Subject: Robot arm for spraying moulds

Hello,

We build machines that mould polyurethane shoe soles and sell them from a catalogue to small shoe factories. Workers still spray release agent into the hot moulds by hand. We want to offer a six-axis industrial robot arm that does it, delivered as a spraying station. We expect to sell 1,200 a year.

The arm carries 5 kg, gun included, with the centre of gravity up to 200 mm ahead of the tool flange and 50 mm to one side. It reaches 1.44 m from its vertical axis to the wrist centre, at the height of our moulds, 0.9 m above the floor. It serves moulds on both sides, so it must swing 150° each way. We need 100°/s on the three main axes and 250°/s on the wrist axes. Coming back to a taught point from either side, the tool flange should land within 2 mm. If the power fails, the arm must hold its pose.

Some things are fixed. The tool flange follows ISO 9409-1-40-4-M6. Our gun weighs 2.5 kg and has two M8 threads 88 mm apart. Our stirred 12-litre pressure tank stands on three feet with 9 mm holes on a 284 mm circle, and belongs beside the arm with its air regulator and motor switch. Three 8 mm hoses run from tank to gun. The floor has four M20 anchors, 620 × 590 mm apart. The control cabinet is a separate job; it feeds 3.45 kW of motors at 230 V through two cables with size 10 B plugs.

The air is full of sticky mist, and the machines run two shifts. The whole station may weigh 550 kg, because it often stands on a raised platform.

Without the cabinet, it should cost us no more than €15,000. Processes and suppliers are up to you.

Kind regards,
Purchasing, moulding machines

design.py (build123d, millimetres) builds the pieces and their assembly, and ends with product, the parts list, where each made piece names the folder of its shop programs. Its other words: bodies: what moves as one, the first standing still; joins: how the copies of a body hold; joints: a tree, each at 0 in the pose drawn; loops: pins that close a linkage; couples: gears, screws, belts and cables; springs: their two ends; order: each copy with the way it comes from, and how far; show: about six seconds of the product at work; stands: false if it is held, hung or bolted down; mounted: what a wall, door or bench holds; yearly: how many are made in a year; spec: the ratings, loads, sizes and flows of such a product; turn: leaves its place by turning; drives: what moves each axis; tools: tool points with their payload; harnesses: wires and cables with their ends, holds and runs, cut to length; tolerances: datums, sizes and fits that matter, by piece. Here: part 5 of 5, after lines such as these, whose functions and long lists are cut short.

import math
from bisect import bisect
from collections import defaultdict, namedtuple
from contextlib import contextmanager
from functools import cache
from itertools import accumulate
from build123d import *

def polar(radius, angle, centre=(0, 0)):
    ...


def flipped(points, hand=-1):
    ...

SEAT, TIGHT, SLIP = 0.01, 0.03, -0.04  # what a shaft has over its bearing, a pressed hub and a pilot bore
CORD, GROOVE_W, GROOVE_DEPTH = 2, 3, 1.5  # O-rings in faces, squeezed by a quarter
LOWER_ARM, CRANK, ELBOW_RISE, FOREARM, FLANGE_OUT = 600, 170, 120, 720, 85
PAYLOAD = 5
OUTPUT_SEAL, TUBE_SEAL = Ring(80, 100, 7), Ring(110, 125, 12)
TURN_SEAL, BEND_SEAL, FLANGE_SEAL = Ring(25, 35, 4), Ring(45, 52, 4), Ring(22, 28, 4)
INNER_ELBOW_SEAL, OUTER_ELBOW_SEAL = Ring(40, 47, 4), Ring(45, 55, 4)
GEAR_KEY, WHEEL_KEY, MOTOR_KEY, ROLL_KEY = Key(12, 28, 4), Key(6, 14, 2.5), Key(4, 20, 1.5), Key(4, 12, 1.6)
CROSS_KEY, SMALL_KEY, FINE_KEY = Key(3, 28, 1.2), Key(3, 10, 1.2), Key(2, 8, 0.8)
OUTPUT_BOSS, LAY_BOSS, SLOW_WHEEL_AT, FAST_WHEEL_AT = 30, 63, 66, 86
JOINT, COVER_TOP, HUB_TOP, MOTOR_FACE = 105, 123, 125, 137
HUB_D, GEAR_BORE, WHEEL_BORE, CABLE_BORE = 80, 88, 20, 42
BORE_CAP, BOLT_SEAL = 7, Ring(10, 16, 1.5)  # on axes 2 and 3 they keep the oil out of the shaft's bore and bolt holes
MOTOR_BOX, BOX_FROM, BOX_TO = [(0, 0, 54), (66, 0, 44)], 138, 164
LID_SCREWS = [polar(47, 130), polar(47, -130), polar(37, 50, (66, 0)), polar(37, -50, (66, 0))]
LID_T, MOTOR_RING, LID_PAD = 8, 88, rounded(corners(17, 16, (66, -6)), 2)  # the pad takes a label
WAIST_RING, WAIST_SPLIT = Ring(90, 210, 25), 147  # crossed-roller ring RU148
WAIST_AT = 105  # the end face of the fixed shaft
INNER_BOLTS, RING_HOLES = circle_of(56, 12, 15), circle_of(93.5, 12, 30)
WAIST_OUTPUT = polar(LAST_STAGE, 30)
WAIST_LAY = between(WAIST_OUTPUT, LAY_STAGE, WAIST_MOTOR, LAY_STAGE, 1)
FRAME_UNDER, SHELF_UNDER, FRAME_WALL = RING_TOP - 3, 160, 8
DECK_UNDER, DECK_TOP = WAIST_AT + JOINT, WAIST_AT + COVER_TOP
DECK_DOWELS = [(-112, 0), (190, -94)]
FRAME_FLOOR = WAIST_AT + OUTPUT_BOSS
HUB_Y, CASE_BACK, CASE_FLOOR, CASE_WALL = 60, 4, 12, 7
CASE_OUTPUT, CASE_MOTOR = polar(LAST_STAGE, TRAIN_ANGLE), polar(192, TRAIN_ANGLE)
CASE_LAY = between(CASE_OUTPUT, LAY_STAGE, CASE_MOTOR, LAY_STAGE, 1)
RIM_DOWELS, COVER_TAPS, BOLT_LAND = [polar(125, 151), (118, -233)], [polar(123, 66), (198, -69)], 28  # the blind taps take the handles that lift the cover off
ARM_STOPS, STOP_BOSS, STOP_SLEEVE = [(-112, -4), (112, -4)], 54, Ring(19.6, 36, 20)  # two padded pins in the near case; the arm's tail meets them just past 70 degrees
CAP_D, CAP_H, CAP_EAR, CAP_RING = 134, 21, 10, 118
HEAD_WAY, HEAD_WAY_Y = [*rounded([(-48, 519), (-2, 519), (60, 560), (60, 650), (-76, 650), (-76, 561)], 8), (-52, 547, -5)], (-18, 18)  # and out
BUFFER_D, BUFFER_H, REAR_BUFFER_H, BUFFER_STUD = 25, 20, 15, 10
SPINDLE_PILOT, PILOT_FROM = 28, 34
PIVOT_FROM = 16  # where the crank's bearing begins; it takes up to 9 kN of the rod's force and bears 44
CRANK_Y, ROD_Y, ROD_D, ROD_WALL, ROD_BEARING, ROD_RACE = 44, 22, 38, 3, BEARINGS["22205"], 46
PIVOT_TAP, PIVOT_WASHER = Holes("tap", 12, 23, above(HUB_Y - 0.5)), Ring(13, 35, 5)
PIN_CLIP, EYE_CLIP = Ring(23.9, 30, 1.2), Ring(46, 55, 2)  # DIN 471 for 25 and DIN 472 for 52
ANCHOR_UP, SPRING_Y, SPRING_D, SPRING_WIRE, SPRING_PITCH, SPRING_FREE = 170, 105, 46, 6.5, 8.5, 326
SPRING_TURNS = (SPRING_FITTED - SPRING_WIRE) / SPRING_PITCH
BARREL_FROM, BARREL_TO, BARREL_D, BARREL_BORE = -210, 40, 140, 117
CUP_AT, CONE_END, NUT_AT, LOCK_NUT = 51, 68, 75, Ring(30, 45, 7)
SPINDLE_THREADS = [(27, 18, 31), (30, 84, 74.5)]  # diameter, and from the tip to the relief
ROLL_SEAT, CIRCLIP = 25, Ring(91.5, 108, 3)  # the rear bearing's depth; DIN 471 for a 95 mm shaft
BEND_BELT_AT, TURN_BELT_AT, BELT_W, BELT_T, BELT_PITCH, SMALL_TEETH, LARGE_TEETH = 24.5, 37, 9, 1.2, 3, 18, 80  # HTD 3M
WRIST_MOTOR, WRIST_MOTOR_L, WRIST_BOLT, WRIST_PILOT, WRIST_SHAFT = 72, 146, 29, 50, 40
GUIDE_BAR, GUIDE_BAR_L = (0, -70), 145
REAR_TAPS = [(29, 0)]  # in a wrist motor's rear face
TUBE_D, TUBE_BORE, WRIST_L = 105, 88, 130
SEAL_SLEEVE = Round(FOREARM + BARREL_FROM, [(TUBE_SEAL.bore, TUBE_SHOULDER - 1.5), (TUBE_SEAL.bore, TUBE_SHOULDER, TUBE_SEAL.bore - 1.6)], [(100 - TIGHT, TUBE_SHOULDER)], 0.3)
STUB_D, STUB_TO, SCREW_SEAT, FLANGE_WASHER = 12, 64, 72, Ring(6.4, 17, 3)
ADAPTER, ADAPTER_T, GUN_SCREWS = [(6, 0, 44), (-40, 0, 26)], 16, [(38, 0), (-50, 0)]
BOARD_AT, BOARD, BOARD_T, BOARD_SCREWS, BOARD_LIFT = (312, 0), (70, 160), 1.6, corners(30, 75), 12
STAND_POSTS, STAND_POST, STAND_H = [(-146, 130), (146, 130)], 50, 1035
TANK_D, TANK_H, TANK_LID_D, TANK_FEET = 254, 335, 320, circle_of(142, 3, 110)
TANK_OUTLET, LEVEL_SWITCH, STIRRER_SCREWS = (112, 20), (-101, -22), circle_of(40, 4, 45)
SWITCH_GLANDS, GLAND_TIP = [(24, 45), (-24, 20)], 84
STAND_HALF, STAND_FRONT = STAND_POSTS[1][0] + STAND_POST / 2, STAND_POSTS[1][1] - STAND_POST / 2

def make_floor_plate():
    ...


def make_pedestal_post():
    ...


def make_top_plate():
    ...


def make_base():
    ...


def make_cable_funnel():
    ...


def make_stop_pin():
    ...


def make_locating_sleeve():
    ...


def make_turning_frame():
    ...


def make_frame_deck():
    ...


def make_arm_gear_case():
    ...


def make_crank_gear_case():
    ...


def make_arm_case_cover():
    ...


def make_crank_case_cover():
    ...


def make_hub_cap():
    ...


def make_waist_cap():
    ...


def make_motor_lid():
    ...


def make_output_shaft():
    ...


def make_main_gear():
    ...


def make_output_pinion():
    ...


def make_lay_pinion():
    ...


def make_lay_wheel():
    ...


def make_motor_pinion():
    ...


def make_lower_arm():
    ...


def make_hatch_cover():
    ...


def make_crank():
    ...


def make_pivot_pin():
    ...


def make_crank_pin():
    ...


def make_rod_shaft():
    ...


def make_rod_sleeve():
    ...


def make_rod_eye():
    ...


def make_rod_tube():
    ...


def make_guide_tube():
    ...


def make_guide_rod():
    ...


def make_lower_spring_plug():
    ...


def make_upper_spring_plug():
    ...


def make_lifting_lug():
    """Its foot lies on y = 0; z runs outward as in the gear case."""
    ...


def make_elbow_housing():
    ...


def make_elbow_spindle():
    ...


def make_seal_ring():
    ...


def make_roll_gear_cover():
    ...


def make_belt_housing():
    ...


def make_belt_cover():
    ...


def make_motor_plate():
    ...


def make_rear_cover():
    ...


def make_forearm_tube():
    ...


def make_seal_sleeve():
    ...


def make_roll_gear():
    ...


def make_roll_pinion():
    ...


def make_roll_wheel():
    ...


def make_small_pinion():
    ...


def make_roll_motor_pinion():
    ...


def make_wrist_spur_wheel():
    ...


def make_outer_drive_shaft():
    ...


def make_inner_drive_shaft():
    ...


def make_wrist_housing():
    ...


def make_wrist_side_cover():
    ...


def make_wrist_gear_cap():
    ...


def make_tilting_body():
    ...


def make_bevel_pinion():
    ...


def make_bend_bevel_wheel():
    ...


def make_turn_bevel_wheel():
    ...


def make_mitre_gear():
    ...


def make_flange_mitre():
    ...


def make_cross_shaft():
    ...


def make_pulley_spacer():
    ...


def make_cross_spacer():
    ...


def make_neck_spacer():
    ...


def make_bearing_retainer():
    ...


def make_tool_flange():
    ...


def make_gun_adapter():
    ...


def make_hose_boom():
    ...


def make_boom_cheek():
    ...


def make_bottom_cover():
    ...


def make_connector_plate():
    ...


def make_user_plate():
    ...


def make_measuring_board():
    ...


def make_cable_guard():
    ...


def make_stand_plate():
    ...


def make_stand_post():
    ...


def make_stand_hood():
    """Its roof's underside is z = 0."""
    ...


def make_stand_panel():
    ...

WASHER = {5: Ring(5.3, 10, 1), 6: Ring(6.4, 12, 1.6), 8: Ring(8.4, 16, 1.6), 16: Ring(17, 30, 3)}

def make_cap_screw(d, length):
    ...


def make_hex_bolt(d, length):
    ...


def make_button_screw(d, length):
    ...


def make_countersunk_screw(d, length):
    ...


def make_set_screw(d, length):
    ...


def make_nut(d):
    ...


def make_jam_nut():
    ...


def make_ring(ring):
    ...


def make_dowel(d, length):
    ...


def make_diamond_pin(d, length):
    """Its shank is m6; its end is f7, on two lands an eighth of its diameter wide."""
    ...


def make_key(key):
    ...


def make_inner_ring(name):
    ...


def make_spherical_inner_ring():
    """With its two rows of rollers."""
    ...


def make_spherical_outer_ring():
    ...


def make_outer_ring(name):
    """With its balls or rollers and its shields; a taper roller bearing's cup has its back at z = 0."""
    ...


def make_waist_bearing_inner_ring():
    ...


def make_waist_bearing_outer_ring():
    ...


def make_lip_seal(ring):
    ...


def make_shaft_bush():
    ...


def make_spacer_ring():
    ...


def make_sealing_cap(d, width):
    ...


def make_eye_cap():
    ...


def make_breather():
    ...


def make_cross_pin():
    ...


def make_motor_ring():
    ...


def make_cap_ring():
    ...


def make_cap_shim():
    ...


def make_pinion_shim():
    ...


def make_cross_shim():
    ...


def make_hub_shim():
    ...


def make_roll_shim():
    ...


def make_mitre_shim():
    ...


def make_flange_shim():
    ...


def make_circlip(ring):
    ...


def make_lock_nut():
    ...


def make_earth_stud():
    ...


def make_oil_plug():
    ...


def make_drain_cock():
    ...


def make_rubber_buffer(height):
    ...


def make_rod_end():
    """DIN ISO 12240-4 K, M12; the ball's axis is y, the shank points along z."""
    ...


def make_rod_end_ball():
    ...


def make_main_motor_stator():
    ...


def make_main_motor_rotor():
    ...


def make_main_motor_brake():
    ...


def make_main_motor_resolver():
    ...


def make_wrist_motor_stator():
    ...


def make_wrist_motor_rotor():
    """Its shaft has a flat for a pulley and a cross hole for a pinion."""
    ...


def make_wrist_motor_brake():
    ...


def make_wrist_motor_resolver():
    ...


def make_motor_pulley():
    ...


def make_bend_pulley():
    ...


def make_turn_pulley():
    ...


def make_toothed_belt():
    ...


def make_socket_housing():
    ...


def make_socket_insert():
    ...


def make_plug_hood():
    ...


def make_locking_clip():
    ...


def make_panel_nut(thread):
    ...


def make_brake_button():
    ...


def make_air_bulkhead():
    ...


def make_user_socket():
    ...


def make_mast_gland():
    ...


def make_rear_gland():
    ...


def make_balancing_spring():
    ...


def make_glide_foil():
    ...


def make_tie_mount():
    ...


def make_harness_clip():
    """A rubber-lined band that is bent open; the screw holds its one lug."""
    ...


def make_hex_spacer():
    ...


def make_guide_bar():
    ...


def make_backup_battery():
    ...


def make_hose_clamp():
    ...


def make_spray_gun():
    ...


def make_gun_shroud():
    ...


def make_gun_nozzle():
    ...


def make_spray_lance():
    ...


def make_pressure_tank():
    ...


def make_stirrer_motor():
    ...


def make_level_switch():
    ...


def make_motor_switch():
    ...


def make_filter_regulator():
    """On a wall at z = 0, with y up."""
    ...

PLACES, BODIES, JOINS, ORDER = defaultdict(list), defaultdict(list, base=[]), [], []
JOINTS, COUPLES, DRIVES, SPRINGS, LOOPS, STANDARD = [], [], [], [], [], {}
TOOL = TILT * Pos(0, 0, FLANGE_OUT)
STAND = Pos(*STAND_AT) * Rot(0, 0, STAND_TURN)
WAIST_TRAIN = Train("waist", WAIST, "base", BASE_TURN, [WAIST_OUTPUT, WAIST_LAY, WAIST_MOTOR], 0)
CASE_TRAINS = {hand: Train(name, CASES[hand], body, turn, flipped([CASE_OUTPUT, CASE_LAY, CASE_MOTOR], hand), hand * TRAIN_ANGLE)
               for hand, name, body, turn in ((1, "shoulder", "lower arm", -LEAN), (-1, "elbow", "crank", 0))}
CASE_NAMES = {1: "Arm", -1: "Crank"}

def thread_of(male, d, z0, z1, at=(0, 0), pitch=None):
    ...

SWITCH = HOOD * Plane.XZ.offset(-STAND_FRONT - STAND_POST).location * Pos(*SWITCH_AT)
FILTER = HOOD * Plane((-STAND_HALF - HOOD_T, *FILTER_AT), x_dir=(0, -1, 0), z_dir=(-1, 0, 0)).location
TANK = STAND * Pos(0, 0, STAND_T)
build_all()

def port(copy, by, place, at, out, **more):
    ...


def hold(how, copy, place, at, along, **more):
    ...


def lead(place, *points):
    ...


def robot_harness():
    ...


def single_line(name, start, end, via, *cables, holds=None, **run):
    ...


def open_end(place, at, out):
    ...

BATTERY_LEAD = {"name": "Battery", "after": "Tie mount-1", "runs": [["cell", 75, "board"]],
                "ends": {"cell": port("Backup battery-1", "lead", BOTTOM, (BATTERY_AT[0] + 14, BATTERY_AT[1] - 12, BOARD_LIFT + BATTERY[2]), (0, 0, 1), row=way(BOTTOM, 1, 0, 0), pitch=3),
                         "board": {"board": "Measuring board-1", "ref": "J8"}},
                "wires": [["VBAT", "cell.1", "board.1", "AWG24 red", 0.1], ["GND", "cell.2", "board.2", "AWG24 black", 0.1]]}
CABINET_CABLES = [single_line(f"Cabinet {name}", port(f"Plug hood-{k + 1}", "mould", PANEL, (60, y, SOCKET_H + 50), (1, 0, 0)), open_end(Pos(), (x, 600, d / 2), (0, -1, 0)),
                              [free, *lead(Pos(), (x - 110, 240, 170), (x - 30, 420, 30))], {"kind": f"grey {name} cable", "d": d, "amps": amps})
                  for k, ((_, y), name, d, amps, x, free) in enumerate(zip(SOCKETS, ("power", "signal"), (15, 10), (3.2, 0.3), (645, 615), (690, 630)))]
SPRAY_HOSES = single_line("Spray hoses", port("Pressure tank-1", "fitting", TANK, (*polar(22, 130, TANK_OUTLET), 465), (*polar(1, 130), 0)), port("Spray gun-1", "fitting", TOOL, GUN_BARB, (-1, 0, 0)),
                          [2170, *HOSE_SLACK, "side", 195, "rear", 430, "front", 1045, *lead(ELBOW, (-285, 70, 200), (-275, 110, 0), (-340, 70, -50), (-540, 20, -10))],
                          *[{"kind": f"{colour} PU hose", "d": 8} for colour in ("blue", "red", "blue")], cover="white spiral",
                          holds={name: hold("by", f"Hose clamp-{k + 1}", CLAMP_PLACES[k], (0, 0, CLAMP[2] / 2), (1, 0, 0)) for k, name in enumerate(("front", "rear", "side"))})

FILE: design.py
STIRRER_CABLE = single_line("Stirrer", port("Motor switch-1", "mould", SWITCH * Plane.XZ.location, (*SWITCH_GLANDS[0], GLAND_TIP), (0, 0, 1)), port("Stirrer motor-1", "mould", TANK, (70, 24, TANK_H + 262), (0, 1, 0)),
                            [362, *lead(TANK, (-30, 112, 640), (40, 100, 597))], {"kind": "4x0.75 grey cable", "d": 7, "amps": 0.4})
TANK_AIR = single_line("Tank air", port("Filter regulator-1", "fitting", FILTER, (100, -60, 44), (0, -1, 0)), port("Pressure tank-1", "fitting", TANK, (-60, 85, TANK_H + 12), (0, 0, 1)),
                       [645, *lead(TANK, (-225, 130, 680), (-170, 185, 570), (-75, 130, 480))], {"kind": "black PU hose", "d": 12})


def supply_line(name, start, via, x, cable, post_x=None):
    """It leaves along the floor behind the stand."""
    r = cable["d"] / 2
    ties = {tie: hold("by", "tape", STAND, (post_x, STAND_FRONT + STAND_POST + r + 0.5, z), (0, 0, -1), on="Stand post-1") for tie, z in (("high", 560), ("low", 160)) if post_x}
    return single_line(name, start, open_end(STAND, (x, 430, r), (0, -1, 0)), via, cable, holds=ties)


SUPPLY_LINES = [
    supply_line("Mains", port("Motor switch-1", "mould", SWITCH * Plane.XZ.location, (*SWITCH_GLANDS[1], GLAND_TIP), (0, 0, 1)),
                [284, "high", 400, "low", 360, *lead(STAND, (-85, 270, 40))], -22, {"kind": "4x1.5 black cable", "d": 9, "amps": 0.4}, -132),
    supply_line("Shop air", port("Filter regulator-1", "fitting", FILTER, (-32, 0, 44), (-1, 0, 0)), [475, *lead(STAND, (-210, 305, 890), (-185, 250, 730)), "high", 400, "low", 390], -40,
                {"kind": "black PU hose", "d": 12}, -154),
    supply_line("Level", port("Level switch-1", "mould", TANK, (LEVEL_SWITCH[0], LEVEL_SWITCH[1] + 44, TANK_H + 110), (0, 1, 0)), [780, *lead(STAND, (-103, 160, 420), (-98, 200, 120))], -8,
                {"kind": "3x0.34 black cable", "d": 5, "amps": 0.1}),
    supply_line("Valves", port("Pressure tank-1", "mould", TANK, (*polar(22, 110, TANK_OUTLET), 438), (*polar(1, 110), 0)), [760, *lead(STAND, (66, 150, 415), (56, 190, 250), (60, 215, 40))], 140,
                {"kind": "4x0.34 black cable", "d": 5, "amps": 0.4})]
HARNESSES = [robot_harness(), BATTERY_LEAD, *CABINET_CABLES, SPRAY_HOSES, STIRRER_CABLE, TANK_AIR, *SUPPLY_LINES]


# ---------------------------------------------------------------- product

ORANGE, PALE = "#d8491a paint", "#cfd8c2 paint"
IRON, DUCTILE, CAST_ALU, BAR_ALU, SHEET_ALU = "cast iron", "ductile iron", "aluminium A356", "aluminium 6061-T6", "aluminium 5052-H32"
MILD, STRUCTURAL, GEAR_STEEL, ALLOY = "mild steel S235", "structural steel S355", "case-hardening steel 16MnCr5", "alloy steel 42CrMo4"
MADE = [
    (MILD, PALE, ["Floor plate", "Pedestal post", "Top plate", "Stand plate", "Stand post", "Stand hood", "Stand panel"]),
    (IRON, ORANGE, ["Base", "Turning frame", "Frame deck", "Arm gear case", "Crank gear case", "Arm case cover", "Crank case cover"]),
    (DUCTILE, ORANGE, ["Crank"]),
    (CAST_ALU, ORANGE, ["Hub cap", "Waist cap", "Motor lid", "Lower arm", "Elbow housing", "Roll gear cover", "Belt housing", "Motor plate", "Rear cover", "Wrist housing", "Tilting body"]),
    (CAST_ALU, "black paint", ["Gun adapter"]),
    (BAR_ALU, ORANGE, ["Wrist side cover", "Bearing retainer"]),
    (BAR_ALU, "aluminium", ["Wrist gear cap"]),
    (SHEET_ALU, ORANGE, ["Hose boom", "Boom cheek", "Hatch cover"]),
    (MILD, ORANGE, ["Bottom cover", "Connector plate", "User plate", "Cable guard"]),
    (MILD, "black paint", ["Belt cover"]),
    (STRUCTURAL, ORANGE, ["Stop pin", "Lifting lug", "Rod tube", "Rod eye", "Forearm tube", "Lower spring plug", "Upper spring plug", "Guide tube"]),
    (STRUCTURAL, "steel", ["Guide rod", "Cross spacer", "Neck spacer", "Pulley spacer", "Rod sleeve"]),
    (STRUCTURAL, "blackened steel", ["Locating sleeve"]),
    (ALLOY, "steel", ["Output shaft", "Pivot pin", "Crank pin", "Rod shaft", "Elbow spindle", "Seal ring", "Inner drive shaft", "Outer drive shaft", "Cross shaft", "Tool flange"]),
    (GEAR_STEEL, "steel", ["Main gear", "Output pinion", "Lay pinion", "Lay wheel", "Motor pinion", "Roll gear", "Roll pinion", "Roll wheel", "Roll motor pinion", "Small pinion", "Wrist spur wheel",
                           "Bevel pinion", "Bend bevel wheel", "Turn bevel wheel", "Mitre gear", "Flange mitre"]),
    ("stainless steel 420", "stainless steel", ["Seal sleeve"]),
    ("acetal (POM)", "white plastic", ["Cable funnel"]),
    ("FR4", "green plastic", ["Measuring board"]),
]
PLANNED_THREADS = {
    "Elbow spindle": [thread_of(True, *thread) for thread in SPINDLE_THREADS],
    "Lower arm": [{"male": False, "d": 27, "pitch": 1.5, "from": [0, side * PILOT_FROM, LOWER_ARM], "to": [0, side * HEAD_WAY_Y[1], LOWER_ARM]} for side in (-1, 1)],
}
# Seats and spigots that are held closer than milling and turning usually are: a point on each, and its grade
FITS = {"Turning frame": [((0, WAIST_RING.outside / 2, FRAME_UNDER + 2), "H7")], "Elbow housing": [((x, 62.5, ELBOW_RISE), "H7") for x in (BARREL_FROM + 20, BARREL_TO - 30)],
        "Forearm tube": [((0, (TUBE_BORE + 1) / 2, WRIST_L + 20), "H7")], "Wrist gear cap": [((0, (TUBE_BORE + 1 + SLIP) / 2, WRIST_L + 20), "h7")],
        "Wrist housing": [((WRIST_L - 2, 0, (TUBE_BORE + 1) / 2), "H7")], "Lower arm": [((0, PIVOT_FROM + 9, ROD_BEARING.outside / 2), "H7")],
        **{f"{name} {half}": [((0, 55, z), "H7")] for name in CASE_NAMES.values() for half, z in (("gear case", CASE_FLOOR + 9), ("case cover", JOINT + 10))}}
TOLERANCES = {piece: {"general": "ISO 2768-mK", "features": [{"at": list(at), "size": grade} for at, grade in fits]} for piece, fits in FITS.items()}
# The seats of the pinion shafts are placed from the joint face and its two dowels: height of the joint, of the dowels and of both seats, then the dowels and the seats
GEAR_CENTRES = {"Turning frame": (DECK_UNDER, DECK_UNDER - 5, [FRAME_FLOOR - 6, WAIST_AT + LAY_BOSS - 6], DECK_DOWELS, [WAIST_OUTPUT, WAIST_LAY]),
                "Frame deck": (DECK_UNDER, DECK_UNDER + 5, [DECK_UNDER + 6] * 2, DECK_DOWELS, [WAIST_OUTPUT, WAIST_LAY]),
                **{f"{name} {half}": (JOINT, z, levels, flipped(RIM_DOWELS, hand), flipped([CASE_OUTPUT, CASE_LAY], hand)) for hand, name in CASE_NAMES.items()
                   for half, z, levels in (("gear case", JOINT - 5, [OUTPUT_BOSS - 6, LAY_BOSS - 6]), ("case cover", JOINT + 5, [JOINT + 6] * 2))}}
for casting, (joint, pin_z, levels, pins, seats) in GEAR_CENTRES.items():
    drawing = TOLERANCES.setdefault(casting, {"general": "ISO 2768-mK", "features": []})
    drawing["datums"] = [[pins[0][0], pins[0][1] + 6, joint], *([*at, pin_z] for at in pins)]
    drawing["features"] += [{"at": [*at, z], "size": "H7", "position": 0.04} for at, z in zip(seats, levels)]
SEAL_TRACKS = {"Seal sleeve": (TUBE_SEAL, SEAL_SLEEVE.start + 8), "Bend bevel wheel": (BEND_SEAL, 3), "Turn bevel wheel": (TURN_SEAL, 3)}
TOLERANCES |= {piece: {"general": "ISO 2768-mK", "features": [{"at": [0, seal.bore / 2, z], "size": "h8", "ra": 0.4}]} for piece, (seal, z) in SEAL_TRACKS.items()}
MAIN_SERVO = "brushless AC servomotor 230 V 0.9 kW 3.8 N m at 2300 rpm, peak 8 N m, with resolver and 24 V holding brake 8 N m"
WRIST_SERVO = "brushless AC servomotor 230 V 0.25 kW 0.8 N m, peak 2 N m, 3000 rpm, with resolver and 24 V holding brake 1 N m"
CROSSED_ROLLER, ROD_END = "crossed roller bearing RU148 UU, 90 x 210 x 25, sealed", "rod end DIN ISO 12240-4 K M12"
GUN = "automatic spray gun, air-worked, with lance"


def bought(name, finish, grams=None, material=None, threads=None):
    return {k: v for k, v in dict(bought=name, finish=finish, grams=grams, material=material, threads=threads).items() if v}


def panel_thread(d, length):
    return [thread_of(True, d, 0, -length, pitch=1.5)]


BOUGHT = {
    "Main motor stator": bought(MAIN_SERVO, ORANGE, 3900, threads=[thread_of(False, 4, BOX_TO, BOX_TO - 10, p) for p in LID_SCREWS]),
    "Main motor rotor": bought(MAIN_SERVO, "steel", 1400),
    "Main motor brake": bought(MAIN_SERVO, "blackened steel", 600),
    "Main motor resolver": bought(MAIN_SERVO, "copper", 120),
    "Wrist motor stator": bought(WRIST_SERVO, ORANGE, 1500, threads=[thread_of(False, 5, WRIST_MOTOR_L, WRIST_MOTOR_L - 10, p) for p in REAR_TAPS]),
    "Wrist motor rotor": bought(WRIST_SERVO, "steel", 600),
    "Wrist motor brake": bought(WRIST_SERVO, "blackened steel", 260),
    "Wrist motor resolver": bought(WRIST_SERVO, "copper", 70),
    "Waist bearing inner ring": bought(CROSSED_ROLLER, "steel", 1900),
    "Waist bearing outer ring": bought(CROSSED_ROLLER, "steel", 3000, threads=[thread_of(False, 8, WAIST_RING.width, 0, p) for p in RING_HOLES]),
    "Output seal": bought("radial lip seal DIN 3760 80 x 100 x 7", "black rubber", 30, "rubber NBR"),
    "Tube seal": bought("radial lip seal 110 x 125 x 12", "black rubber", 50, "rubber NBR"),
    "Turn seal": bought("radial lip seal 25 x 35 x 4", "black rubber", 2, "rubber NBR"),
    "Bend seal": bought("radial lip seal 45 x 52 x 4", "black rubber", 3, "rubber NBR"),
    "Flange seal": bought("radial lip seal 22 x 28 x 4", "black rubber", 1.5, "rubber NBR"),
    "Inner elbow seal": bought("radial lip seal 40 x 47 x 4", "black rubber", 3, "rubber NBR"),
    "Outer elbow seal": bought("radial lip seal 45 x 55 x 4", "black rubber", 4, "rubber NBR"),
    "Stop sleeve": bought("polyurethane buffer sleeve for a 20 mm pin, 19.6 x 36 x 20, 90 Shore A", "black rubber", 17, "TPU"),
    "Motor ring": bought(f"ORING {MOTOR_RING}x{CORD}", "black rubber", material="rubber NBR"),
    "Cap ring": bought(f"ORING {CAP_RING}x{CORD}", "black rubber", material="rubber NBR"),
    "Cap shim": bought("shim ring 102 x 110, from a set of 0.1 to 1", "steel", 5),
    "Pinion shim": bought("shim ring DIN 988 8 x 14, from a set of 0.1 to 1", "steel", 0.4),
    "Cross shim": bought("shim ring DIN 988 10 x 16, from a set of 0.1 to 1", "steel", 0.5),
    "Roll shim": bought("shim ring 120 x 125, from a set of 0.1 to 1", "steel", 4),
    "Mitre shim": bought("shim ring DIN 988 20 x 28, from a set of 0.1 to 1", "steel", 1.2),
    "Flange shim": bought("shim ring DIN 988 12 x 18, from a set of 0.1 to 1", "steel", 0.6),
    "Depth shim": bought("shim ring DIN 988 12 x 18, from a set of 0.1 to 1", "steel", 0.6),
    "Hub shim": bought("shim ring DIN 988 13 x 19, from a set of 0.1 to 1", "steel", 0.6),
    "Flange washer": bought("thick washer DIN 7349, 6.4 x 17 x 3", "zinc steel", 4.6),
    "Circlip": bought("circlip DIN 471 95 x 3", "blackened steel", 50, "spring steel"),
    "Pin circlip": bought("circlip DIN 471 25 x 1.2", "blackened steel", 2, "spring steel"),
    "Eye cap": bought("pressed steel cup plug 52 x 3.5", ORANGE, 20),
    "Eye circlip": bought("circlip DIN 472 52 x 2", "blackened steel", 9, "spring steel"),
    "Lock nut": bought("slotted lock nut DIN 981 KM6, M30 x 1.5", ORANGE, 43, threads=[thread_of(False, 30, 0, LOCK_NUT.width)]),
    "Cross pin": bought("spring pin ISO 8752, 3 x 12", "blackened steel", 0.4, "spring steel"),
    "Earth stud": bought("ISO4017 M5x16", "zinc steel"),
    "Sealing cap": bought("bore sealing cap 28 x 3", "black rubber", 4, "rubber NBR"),
    "Shaft cap": bought("bore sealing cap 42 x 7", "black rubber", 14, "rubber NBR"),
    "Bolt seal": bought("bonded seal washer for M10, 16 x 1.5, high-tensile steel ring with NBR lip", "zinc steel", 1.2),
    "Shaft bush": bought("wrapped plain bush 8 x 10 x 8", "bronze", 2, "phosphor bronze"),
    "Spacer ring": bought("spacer ring 12 x 17 x 16", "zinc steel", 14),
    "Pivot washer": bought("thick washer DIN 6340, 13 x 35 x 5", "blackened steel", 32),
    "Oil plug": bought("socket oil plug M12 with sealing ring", "brass", 12, threads=[thread_of(True, 12, 0, -7)]),
    "Breather": bought("sintered breather plug M6", "bronze", 5, threads=[thread_of(True, 6, 0, -6)]),
    "Drain cock": bought("oil drain cock M12, angled, with cap", "zinc steel", 70, threads=[thread_of(True, 12, 0, -7)]),
    "Rubber buffer": bought("rubber buffer 25 x 20 with M8 stud", "black rubber", 20, threads=[thread_of(True, 8, 0, -BUFFER_STUD)]),
    "Rear buffer": bought("rubber buffer 25 x 15 with M8 stud, 70 Shore A", "black rubber", 17, threads=[thread_of(True, 8, 0, -BUFFER_STUD)]),
    "Balancing spring": bought(f"extension spring, wire {SPRING_WIRE}, {SPRING_D} across, {SPRING_TURNS:.0f} coils, plain ends for screw plugs, FREE {SPRING_FREE}", ORANGE, material="spring steel"),
    "Rod end": bought(ROD_END, ORANGE, 70, threads=[thread_of(True, 12, 21, 54)]),
    "Jam nut": bought("ISO4035 M12", ORANGE),
    "Rod end ball": bought(ROD_END, "steel", 25),
    "Motor pulley": bought("timing pulley HTD 18-3M-09, bore 8", "aluminium", 8, threads=[{"male": False, "d": 3, "pitch": 0.5, "from": [10.5, 0, BELT_W + 4.5], "to": [4, 0, BELT_W + 4.5]}]),
    "Bend pulley": bought("timing pulley HTD 80-3M-09, bore 16, keyed", "aluminium", 125),
    "Turn pulley": bought("timing pulley HTD 80-3M-09, bore 8, keyed", "aluminium", 130),
    "Toothed belt": bought("toothed belt HTD 276-3M-09, 3 mm pitch", "black rubber", 6, "rubber CR"),
    "Socket housing": bought("heavy-duty bulkhead housing 10 B", "aluminium", 110),
    "Socket insert": bought("heavy-duty crimp insert, 42 pins, 250 V 10 A", "grey plastic", 70),
    "Plug hood": bought("heavy-duty plug hood 10 B, side entry, with insert", "#6d7686 paint", 260),
    "Locking clip": bought("locking clip for a size 10 B housing", "stainless steel", 18),
    "Brake button": bought("push button 16 mm, 24 V 5 A, brake release", "black plastic", 15, threads=panel_thread(16, 9)),
    "Air bulkhead": bought("bulkhead push-in fitting for 8 mm hose, M16 x 1.5", "nickel", 30, threads=panel_thread(16, 9)),
    "User socket": bought("panel socket M12, 12 pins", "black plastic", 20, threads=panel_thread(16, 9)),
    "Mast gland": bought("cable gland M32", "black plastic", 30, threads=panel_thread(32, 9)),
    "Rear gland": bought("cable gland M25", "black plastic", 20, threads=panel_thread(25, 9)),
    "Glide foil": bought("self-adhesive polyamide glide foil 0.5 mm, cut from the roll", "white plastic", 45, "PA6"),
    "Tie mount": bought("cable tie mount with M5 insert", "black plastic", 4, threads=[thread_of(False, 5, 0, 7)]),
    "Harness clip": bought("rubber-lined P-clip DIN 3016, 18 x 15", "zinc steel", 12),
    "Hex spacer": bought("hexagon spacer M3 x 12", "brass", 2, threads=[thread_of(False, 3, 0, BOARD_LIFT)]),
    "Guide bar": bought("hexagon spacer M5 x 145, male and female", ORANGE, 62, threads=[thread_of(True, 5, 0, -8), thread_of(False, 5, GUIDE_BAR_L, GUIDE_BAR_L - 10)]),
    "Backup battery": bought("NiCd battery pack 7.2 V 0.7 Ah with a built-in 1 A resettable fuse, lugs and leads", "blue plastic", 140),
    "Hose clamp": bought("pipe clamp DIN 3015 size 2, 18 mm", "#0f6f6a plastic", 25),
    "Spray gun": bought(GUN, "black paint", 1900, threads=[thread_of(False, 8, ADAPTER_T, ADAPTER_T + 12, p) for p in GUN_SCREWS]),
    "Gun shroud": bought(GUN, "aluminium", 450),
    "Gun nozzle": bought(GUN, "black plastic", 90),
    "Spray lance": bought(GUN, "#3d55a8 plastic", 15),
    "Pressure tank": bought("stainless pressure tank 12 l, 6 bar, with safety valve, riser and a 24 V valve block for agent, atomising air and pilot air", "stainless steel", 17000,
                            threads=[thread_of(False, 20, TANK_H + 12, TANK_H, LEVEL_SWITCH), *(thread_of(False, 6, TANK_H + 12, TANK_H + 1, p) for p in STIRRER_SCREWS)]),
    "Stirrer motor": bought("geared stirrer 400 V 0.12 kW with folding paddle", PALE, 8500),
    "Level switch": bought("level switch 24 V with rod probe", "#1858b0 paint", 700, threads=panel_thread(20, 12)),
    "Motor switch": bought("enclosed motor protection switch 400 V 0.63 A", "light grey plastic", 450),
    "Filter regulator": bought("air filter regulator G1/4 with gauge", "dark grey paint", 600),
}
PIECES = {**{name: {"folder": name.lower().replace(" ", "_"), "material": material, "finish": finish, **({"threads": PLANNED_THREADS[name]} if name in PLANNED_THREADS else {})}
             for material, finish, names in MADE for name in names}, **BOUGHT, **STANDARD}


def copies(name, piece):
    return [place * piece for place in PLACES[name]]


if __name__ == "__main__":
    assembly = Compound(children=[
        *copies("Floor plate", make_floor_plate()),  # Floor plate
        *copies("Pedestal post", make_pedestal_post()),  # Pedestal post
        *copies("Top plate", make_top_plate()),  # Top plate
        *copies("Base", make_base()),  # Base
        *copies("Locating sleeve", make_locating_sleeve()),  # Locating sleeve
        *copies("Stop pin", make_stop_pin()),  # Stop pin
        *copies("Turning frame", make_turning_frame()),  # Turning frame
        *copies("Output shaft", make_output_shaft()),  # Output shaft
        *copies("Main gear", make_main_gear()),  # Main gear
        *copies("Output pinion", make_output_pinion()),  # Output pinion
        *copies("Lay wheel", make_lay_wheel()),  # Lay wheel
        *copies("Lay pinion", make_lay_pinion()),  # Lay pinion
        *copies("Frame deck", make_frame_deck()),  # Frame deck
        *copies("Arm gear case", make_arm_gear_case()),  # Arm gear case
        *copies("Crank gear case", make_crank_gear_case()),  # Crank gear case
        *copies("Cable funnel", make_cable_funnel()),  # Cable funnel
        *copies("Waist cap", make_waist_cap()),  # Waist cap
        *copies("Cable guard", make_cable_guard()),  # Cable guard
        *copies("Motor pinion", make_motor_pinion()),  # Motor pinion
        *copies("Motor lid", make_motor_lid()),  # Motor lid
        *copies("Lower arm", make_lower_arm()),  # Lower arm
        *copies("Hatch cover", make_hatch_cover()),  # Hatch cover
        *copies("Crank", make_crank()),  # Crank
        *copies("Pivot pin", make_pivot_pin()),  # Pivot pin
        *copies("Crank pin", make_crank_pin()),  # Crank pin
        *copies("Arm case cover", make_arm_case_cover()),  # Arm case cover
        *copies("Hub cap", make_hub_cap()),  # Hub cap
        *copies("Crank case cover", make_crank_case_cover()),  # Crank case cover
        *copies("Elbow housing", make_elbow_housing()),  # Elbow housing
        *copies("Forearm tube", make_forearm_tube()),  # Forearm tube
        *copies("Seal sleeve", make_seal_sleeve()),  # Seal sleeve
        *copies("Roll gear", make_roll_gear()),  # Roll gear
        *copies("Roll gear cover", make_roll_gear_cover()),  # Roll gear cover
        *copies("Roll pinion", make_roll_pinion()),  # Roll pinion
        *copies("Roll wheel", make_roll_wheel()),  # Roll wheel
        *copies("Belt housing", make_belt_housing()),  # Belt housing
        *copies("Outer drive shaft", make_outer_drive_shaft()),  # Outer drive shaft
        *copies("Inner drive shaft", make_inner_drive_shaft()),  # Inner drive shaft
        *copies("Small pinion", make_small_pinion()),  # Small pinion
        *copies("Pulley spacer", make_pulley_spacer()),  # Pulley spacer
        *copies("Motor plate", make_motor_plate()),  # Motor plate
        *copies("Wrist housing", make_wrist_housing()),  # Wrist housing

        *copies("Bevel pinion", make_bevel_pinion()),  # Bevel pinion
        *copies("Wrist spur wheel", make_wrist_spur_wheel()),  # Wrist spur wheel
        *copies("Wrist gear cap", make_wrist_gear_cap()),  # Wrist gear cap
        *copies("Tilting body", make_tilting_body()),  # Tilting body
        *copies("Flange mitre", make_flange_mitre()),  # Flange mitre
        *copies("Neck spacer", make_neck_spacer()),  # Neck spacer
        *copies("Bearing retainer", make_bearing_retainer()),  # Bearing retainer
        *copies("Tool flange", make_tool_flange()),  # Tool flange
        *copies("Cross shaft", make_cross_shaft()),  # Cross shaft
        *copies("Mitre gear", make_mitre_gear()),  # Mitre gear
        *copies("Turn bevel wheel", make_turn_bevel_wheel()),  # Turn bevel wheel
        *copies("Bend bevel wheel", make_bend_bevel_wheel()),  # Bend bevel wheel
        *copies("Cross spacer", make_cross_spacer()),  # Cross spacer
        *copies("Wrist side cover", make_wrist_side_cover()),  # Wrist side cover
        *copies("Roll motor pinion", make_roll_motor_pinion()),  # Roll motor pinion
        *copies("Belt cover", make_belt_cover()),  # Belt cover
        *copies("User plate", make_user_plate()),  # User plate
        *copies("Elbow spindle", make_elbow_spindle()),  # Elbow spindle
        *copies("Seal ring", make_seal_ring()),  # Seal ring
        *copies("Rod tube", make_rod_tube()),  # Rod tube
        *copies("Rod eye", make_rod_eye()),  # Rod eye
        *copies("Rod sleeve", make_rod_sleeve()),  # Rod sleeve
        *copies("Rod shaft", make_rod_shaft()),  # Rod shaft
        *copies("Lower spring plug", make_lower_spring_plug()),  # Lower spring plug
        *copies("Guide tube", make_guide_tube()),  # Guide tube
        *copies("Upper spring plug", make_upper_spring_plug()),  # Upper spring plug
        *copies("Guide rod", make_guide_rod()),  # Guide rod
        *copies("Lifting lug", make_lifting_lug()),  # Lifting lug
        *copies("Bottom cover", make_bottom_cover()),  # Bottom cover
        *copies("Measuring board", make_measuring_board()),  # Measuring board
        *copies("Connector plate", make_connector_plate()),  # Connector plate
        *copies("Rear cover", make_rear_cover()),  # Rear cover
        *copies("Hose boom", make_hose_boom()),  # Hose boom
        *copies("Boom cheek", make_boom_cheek()),  # Boom cheek
        *copies("Gun adapter", make_gun_adapter()),  # Gun adapter
        *copies("Stand plate", make_stand_plate()),  # Stand plate
        *copies("Stand post", make_stand_post()),  # Stand post
        *copies("Stand panel", make_stand_panel()),  # Stand panel
        *copies("Stand hood", make_stand_hood()),  # Stand hood
        *copies("Waist bearing inner ring", make_waist_bearing_inner_ring()),  # Waist bearing inner ring
        *copies("Waist bearing outer ring", make_waist_bearing_outer_ring()),  # Waist bearing outer ring
        *copies("Drain cock", make_drain_cock()),  # Drain cock
        *copies("Oil plug", make_oil_plug()),  # Oil plug
        *copies("Breather", make_breather()),  # Breather
        *copies("Output seal", make_lip_seal(OUTPUT_SEAL)),  # Output seal
        *copies("Stop sleeve", make_ring(STOP_SLEEVE)),  # Stop sleeve
        *copies("Mast gland", make_mast_gland()),  # Mast gland
        *copies("Motor ring", make_motor_ring()),  # Motor ring
        *copies("Main motor stator", make_main_motor_stator()),  # Main motor stator
        *copies("Main motor rotor", make_main_motor_rotor()),  # Main motor rotor
        *copies("Main motor brake", make_main_motor_brake()),  # Main motor brake
        *copies("Main motor resolver", make_main_motor_resolver()),  # Main motor resolver
        *copies("Rubber buffer", make_rubber_buffer(BUFFER_H)),  # Rubber buffer
        *copies("Rear buffer", make_rubber_buffer(REAR_BUFFER_H)),  # Rear buffer
        *copies("Pivot washer", make_ring(PIVOT_WASHER)),  # Pivot washer
        *copies("Harness clip", make_harness_clip()),  # Harness clip
        *copies("Cap shim", make_cap_shim()),  # Cap shim
        *copies("Cap ring", make_cap_ring()),  # Cap ring
        *copies("Roll shim", make_roll_shim()),  # Roll shim
        *copies("Tube seal", make_lip_seal(TUBE_SEAL)),  # Tube seal
        *copies("Circlip", make_circlip(CIRCLIP)),  # Circlip
        *copies("Shaft bush", make_shaft_bush()),  # Shaft bush
        *copies("Cross pin", make_cross_pin()),  # Cross pin
        *copies("Bend pulley", make_bend_pulley()),  # Bend pulley
        *copies("Toothed belt", make_toothed_belt()),  # Toothed belt
        *copies("Turn pulley", make_turn_pulley()),  # Turn pulley
        *copies("Pinion shim", make_pinion_shim()),  # Pinion shim
        *copies("Mitre shim", make_mitre_shim()),  # Mitre shim
        *copies("Flange shim", make_flange_shim()),  # Flange shim
        *copies("Depth shim", make_flange_shim()),  # Depth shim
        *copies("Flange seal", make_lip_seal(FLANGE_SEAL)),  # Flange seal
        *copies("Flange washer", make_ring(FLANGE_WASHER)),  # Flange washer
        *copies("Turn seal", make_lip_seal(TURN_SEAL)),  # Turn seal
        *copies("Bend seal", make_lip_seal(BEND_SEAL)),  # Bend seal
        *copies("Cross shim", make_cross_shim()),  # Cross shim
        *copies("Sealing cap", make_sealing_cap(28, 3)),  # Sealing cap
        *copies("Shaft cap", make_sealing_cap(CABLE_BORE + TIGHT, BORE_CAP)),  # Shaft cap
        *copies("Bolt seal", make_ring(BOLT_SEAL)),  # Bolt seal
        *copies("Hub shim", make_hub_shim()),  # Hub shim
        *copies("Wrist motor stator", make_wrist_motor_stator()),  # Wrist motor stator
        *copies("Wrist motor rotor", make_wrist_motor_rotor()),  # Wrist motor rotor
        *copies("Wrist motor brake", make_wrist_motor_brake()),  # Wrist motor brake
        *copies("Wrist motor resolver", make_wrist_motor_resolver()),  # Wrist motor resolver
        *copies("Motor pulley", make_motor_pulley()),  # Motor pulley
        *copies("Guide bar", make_guide_bar()),  # Guide bar
        *copies("User socket", make_user_socket()),  # User socket
        *copies("Air bulkhead", make_air_bulkhead()),  # Air bulkhead
        *copies("Inner elbow seal", make_lip_seal(INNER_ELBOW_SEAL)),  # Inner elbow seal
        *copies("Outer elbow seal", make_lip_seal(OUTER_ELBOW_SEAL)),  # Outer elbow seal
        *copies("Lock nut", make_lock_nut()),  # Lock nut
        *copies("Eye circlip", make_circlip(EYE_CLIP)),  # Eye circlip
        *copies("Pin circlip", make_circlip(PIN_CLIP)),  # Pin circlip
        *copies("Eye cap", make_eye_cap()),  # Eye cap
        *copies("Balancing spring", make_balancing_spring()),  # Balancing spring
        *copies("Rod end", make_rod_end()),  # Rod end
        *copies("Rod end ball", make_rod_end_ball()),  # Rod end ball
        *copies("Jam nut", make_jam_nut()),  # Jam nut
        *copies("Spacer ring", make_spacer_ring()),  # Spacer ring
        *copies("Glide foil", make_glide_foil()),  # Glide foil
        *copies("Hex spacer", make_hex_spacer()),  # Hex spacer
        *copies("Backup battery", make_backup_battery()),  # Backup battery
        *copies("Tie mount", make_tie_mount()),  # Tie mount
        *copies("Socket housing", make_socket_housing()),  # Socket housing
        *copies("Socket insert", make_socket_insert()),  # Socket insert
        *copies("Brake button", make_brake_button()),  # Brake button
        *copies("Earth stud", make_earth_stud()),  # Earth stud
        *copies("Plug hood", make_plug_hood()),  # Plug hood
        *copies("Locking clip", make_locking_clip()),  # Locking clip
        *copies("Rear gland", make_rear_gland()),  # Rear gland
        *copies("Hose clamp", make_hose_clamp()),  # Hose clamp
        *copies("Spray gun", make_spray_gun()),  # Spray gun
        *copies("Gun shroud", make_gun_shroud()),  # Gun shroud
        *copies("Gun nozzle", make_gun_nozzle()),  # Gun nozzle
        *copies("Spray lance", make_spray_lance()),  # Spray lance
        *copies("Motor switch", make_motor_switch()),  # Motor switch
        *copies("Filter regulator", make_filter_regulator()),  # Filter regulator
        *copies("Pressure tank", make_pressure_tank()),  # Pressure tank
        *copies("Stirrer motor", make_stirrer_motor()),  # Stirrer motor
        *copies("Level switch", make_level_switch()),  # Level switch
        *copies("Bearing 22205 inner ring", make_spherical_inner_ring()),  # Bearing 22205 inner ring
        *copies("Bearing 22205 outer ring", make_spherical_outer_ring()),  # Bearing 22205 outer ring
        *copies("Bearing 32006 inner ring", make_inner_ring("32006")),  # Bearing 32006 inner ring
        *copies("Bearing 32006 outer ring", make_outer_ring("32006")),  # Bearing 32006 outer ring
        *copies("Bearing 32916 inner ring", make_inner_ring("32916")),  # Bearing 32916 inner ring
        *copies("Bearing 32916 outer ring", make_outer_ring("32916")),  # Bearing 32916 outer ring
        *copies("Bearing 6001 inner ring", make_inner_ring("6001")),  # Bearing 6001 inner ring
        *copies("Bearing 6001 outer ring", make_outer_ring("6001")),  # Bearing 6001 outer ring
        *copies("Bearing 61820 inner ring", make_inner_ring("61820")),  # Bearing 61820 inner ring
        *copies("Bearing 61820 outer ring", make_outer_ring("61820")),  # Bearing 61820 outer ring
        *copies("Bearing NJ202 inner ring", make_inner_ring("NJ202")),  # Bearing NJ202 inner ring
        *copies("Bearing NJ202 outer ring", make_outer_ring("NJ202")),  # Bearing NJ202 outer ring
        *copies("Bearing 6803 inner ring", make_inner_ring("6803")),  # Bearing 6803 inner ring
        *copies("Bearing 6803 outer ring", make_outer_ring("6803")),  # Bearing 6803 outer ring
        *copies("Bearing 6804 inner ring", make_inner_ring("6804")),  # Bearing 6804 inner ring
        *copies("Bearing 6804 outer ring", make_outer_ring("6804")),  # Bearing 6804 outer ring
        *copies("Bearing 688 inner ring", make_inner_ring("688")),  # Bearing 688 inner ring
        *copies("Bearing 688 outer ring", make_outer_ring("688")),  # Bearing 688 outer ring
        *copies("Bearing 6900 inner ring", make_inner_ring("6900")),  # Bearing 6900 inner ring
        *copies("Bearing 6900 outer ring", make_outer_ring("6900")),  # Bearing 6900 outer ring
        *copies("Bearing NJ203 inner ring", make_inner_ring("NJ203")),  # Bearing NJ203 inner ring
        *copies("Bearing NJ203 outer ring", make_outer_ring("NJ203")),  # Bearing NJ203 outer ring
        *copies("Button screw M3x8", make_button_screw(3, 8)),  # Button screw M3x8
        *copies("Button screw M5x10", make_button_screw(5, 10)),  # Button screw M5x10
        *copies("Button screw M5x10, thread lock", make_button_screw(5, 10)),  # Button screw M5x10, thread lock
        *copies("Button screw M5x12", make_button_screw(5, 12)),  # Button screw M5x12
        *copies("Button screw M5x8", make_button_screw(5, 8)),  # Button screw M5x8
        *copies("Button screw M6x20, thread lock", make_button_screw(6, 20)),  # Button screw M6x20, thread lock
        *copies("Cap screw M10x140, thread lock", make_cap_screw(10, 140)),  # Cap screw M10x140, thread lock
        *copies("Cap screw M10x150, thread lock", make_cap_screw(10, 150)),  # Cap screw M10x150, thread lock
        *copies("Cap screw M10x30", make_cap_screw(10, 30)),  # Cap screw M10x30
        *copies("Cap screw M10x35", make_cap_screw(10, 35)),  # Cap screw M10x35
        *copies("Cap screw M12x25, thread lock", make_cap_screw(12, 25)),  # Cap screw M12x25, thread lock
        *copies("Cap screw M3x12, thread lock", make_cap_screw(3, 12)),  # Cap screw M3x12, thread lock
        *copies("Cap screw M3x6", make_cap_screw(3, 6)),  # Cap screw M3x6
        *copies("Cap screw M3x6, thread lock", make_cap_screw(3, 6)),  # Cap screw M3x6, thread lock
        *copies("Cap screw M4x10", make_cap_screw(4, 10)),  # Cap screw M4x10
        *copies("Cap screw M4x20, thread lock", make_cap_screw(4, 20)),  # Cap screw M4x20, thread lock
        *copies("Cap screw M4x40", make_cap_screw(4, 40)),  # Cap screw M4x40
        *copies("Cap screw M5x10, thread lock", make_cap_screw(5, 10)),  # Cap screw M5x10, thread lock
        *copies("Cap screw M5x16", make_cap_screw(5, 16)),  # Cap screw M5x16
        *copies("Cap screw M5x16, thread lock", make_cap_screw(5, 16)),  # Cap screw M5x16, thread lock
        *copies("Cap screw M5x20", make_cap_screw(5, 20)),  # Cap screw M5x20
        *copies("Cap screw M6x12, thread lock", make_cap_screw(6, 12)),  # Cap screw M6x12, thread lock
        *copies("Cap screw M6x16, thread lock", make_cap_screw(6, 16)),  # Cap screw M6x16, thread lock
        *copies("Cap screw M6x20", make_cap_screw(6, 20)),  # Cap screw M6x20
        *copies("Cap screw M6x40, thread lock", make_cap_screw(6, 40)),  # Cap screw M6x40, thread lock
        *copies("Cap screw M6x65", make_cap_screw(6, 65)),  # Cap screw M6x65
        *copies("Cap screw M8x12, thread lock", make_cap_screw(8, 12)),  # Cap screw M8x12, thread lock
        *copies("Cap screw M8x25", make_cap_screw(8, 25)),  # Cap screw M8x25
        *copies("Cap screw M8x25, thread lock", make_cap_screw(8, 25)),  # Cap screw M8x25, thread lock
        *copies("Cap screw M8x30", make_cap_screw(8, 30)),  # Cap screw M8x30
        *copies("Countersunk screw M3x10", make_countersunk_screw(3, 10)),  # Countersunk screw M3x10
        *copies("Countersunk screw M4x16", make_countersunk_screw(4, 16)),  # Countersunk screw M4x16
        *copies("Diamond pin 6x16", make_diamond_pin(6, 16)),  # Diamond pin 6x16
        *copies("Diamond pin 8x20", make_diamond_pin(8, 20)),  # Diamond pin 8x20
        *copies("Dowel 20x60", make_dowel(20, 60)),  # Dowel 20x60
        *copies("Dowel 3x12", make_dowel(3, 12)),  # Dowel 3x12
        *copies("Dowel 6x16", make_dowel(6, 16)),  # Dowel 6x16
        *copies("Dowel 8x20", make_dowel(8, 20)),  # Dowel 8x20
        *copies("Hex bolt M12x55, thread lock", make_hex_bolt(12, 55)),  # Hex bolt M12x55, thread lock
        *copies("Hex bolt M16x60", make_hex_bolt(16, 60)),  # Hex bolt M16x60
        *copies("Hex bolt M6x10", make_hex_bolt(6, 10)),  # Hex bolt M6x10
        *copies("Hex bolt M6x16", make_hex_bolt(6, 16)),  # Hex bolt M6x16
        *copies("Hex bolt M8x16", make_hex_bolt(8, 16)),  # Hex bolt M8x16
        *copies("Hex bolt M8x20", make_hex_bolt(8, 20)),  # Hex bolt M8x20
        *copies("Hex bolt M8x20, thread lock", make_hex_bolt(8, 20)),  # Hex bolt M8x20, thread lock
        *copies("Hex bolt M8x25", make_hex_bolt(8, 25)),  # Hex bolt M8x25
        *copies("Key 12x28", make_key(GEAR_KEY)),  # Key 12x28
        *copies("Key 2x8", make_key(FINE_KEY)),  # Key 2x8
        *copies("Key 3x10", make_key(SMALL_KEY)),  # Key 3x10
        *copies("Key 3x28", make_key(CROSS_KEY)),  # Key 3x28
        *copies("Key 4x12", make_key(ROLL_KEY)),  # Key 4x12
        *copies("Key 4x20", make_key(MOTOR_KEY)),  # Key 4x20
        *copies("Key 6x14", make_key(WHEEL_KEY)),  # Key 6x14
        *copies("Nut M12", make_nut(12)),  # Nut M12
        *copies("Nut M5", make_nut(5)),  # Nut M5
        *copies("Nut M6", make_nut(6)),  # Nut M6
        *copies("Panel nut M16", make_panel_nut(16)),  # Panel nut M16
        *copies("Panel nut M25", make_panel_nut(25)),  # Panel nut M25
        *copies("Panel nut M32", make_panel_nut(32)),  # Panel nut M32
        *copies("Set screw M3x5, thread lock", make_set_screw(3, 5)),  # Set screw M3x5, thread lock
        *copies("Set screw M6x6, thread lock", make_set_screw(6, 6)),  # Set screw M6x6, thread lock
        *copies("Washer M16", make_ring(WASHER[16])),  # Washer M16
        *copies("Washer M5", make_ring(WASHER[5])),  # Washer M5
        *copies("Washer M6", make_ring(WASHER[6])),  # Washer M6
        *copies("Washer M8", make_ring(WASHER[8])),  # Washer M8
    ])

product = {
    "name": "Six-axis industrial robot arm with parallel rod",
    "yearly": 1200,
    "pieces": PIECES,
    "bodies": BODIES,
    "joins": JOINS,
    "joints": JOINTS,
    "loops": LOOPS,
    "couples": COUPLES,
    "springs": SPRINGS,
    "drives": DRIVES,
    "tools": [{"on": "Tool flange-1", "at": TOOL.position, "payload_kg": PAYLOAD}],
    "harnesses": HARNESSES,
    "order": ORDER,
    "tolerances": TOLERANCES,
    "stands": False,
    "mounted": ["Floor plate-1", "Stand plate-1"],  # the floor plate is anchored; the supply stand only stands there by its weight
    "show": [{"move": {"waist": 35, "shoulder": -62, "elbow": -8, "bend": 8}, "seconds": 1.5},
             {"move": {"waist": 10, "shoulder": -76, "elbow": 4, "roll": 35, "bend": 25, "turn": 40}, "seconds": 1.1},
             {"move": {"waist": -25, "shoulder": -70, "elbow": -12, "roll": -35, "bend": 40, "turn": -40}, "seconds": 1.3},
             {"move": {"waist": -10, "shoulder": -40, "elbow": 18, "roll": 0, "bend": 10, "turn": 0}, "seconds": 1.1},
             {"move": {"waist": 0, "shoulder": 0, "elbow": 0, "bend": 0}, "seconds": 1.2}],
    # grams: the robot's 225 kg, and by estimate 188 for the pedestal, 7 for boom and gun and 55 for the supply stand
    "spec": {"grams": 475000, "volts": 230, "watts": 3450, "mates": [["Tool flange-1", "PCD 40"]]},
}
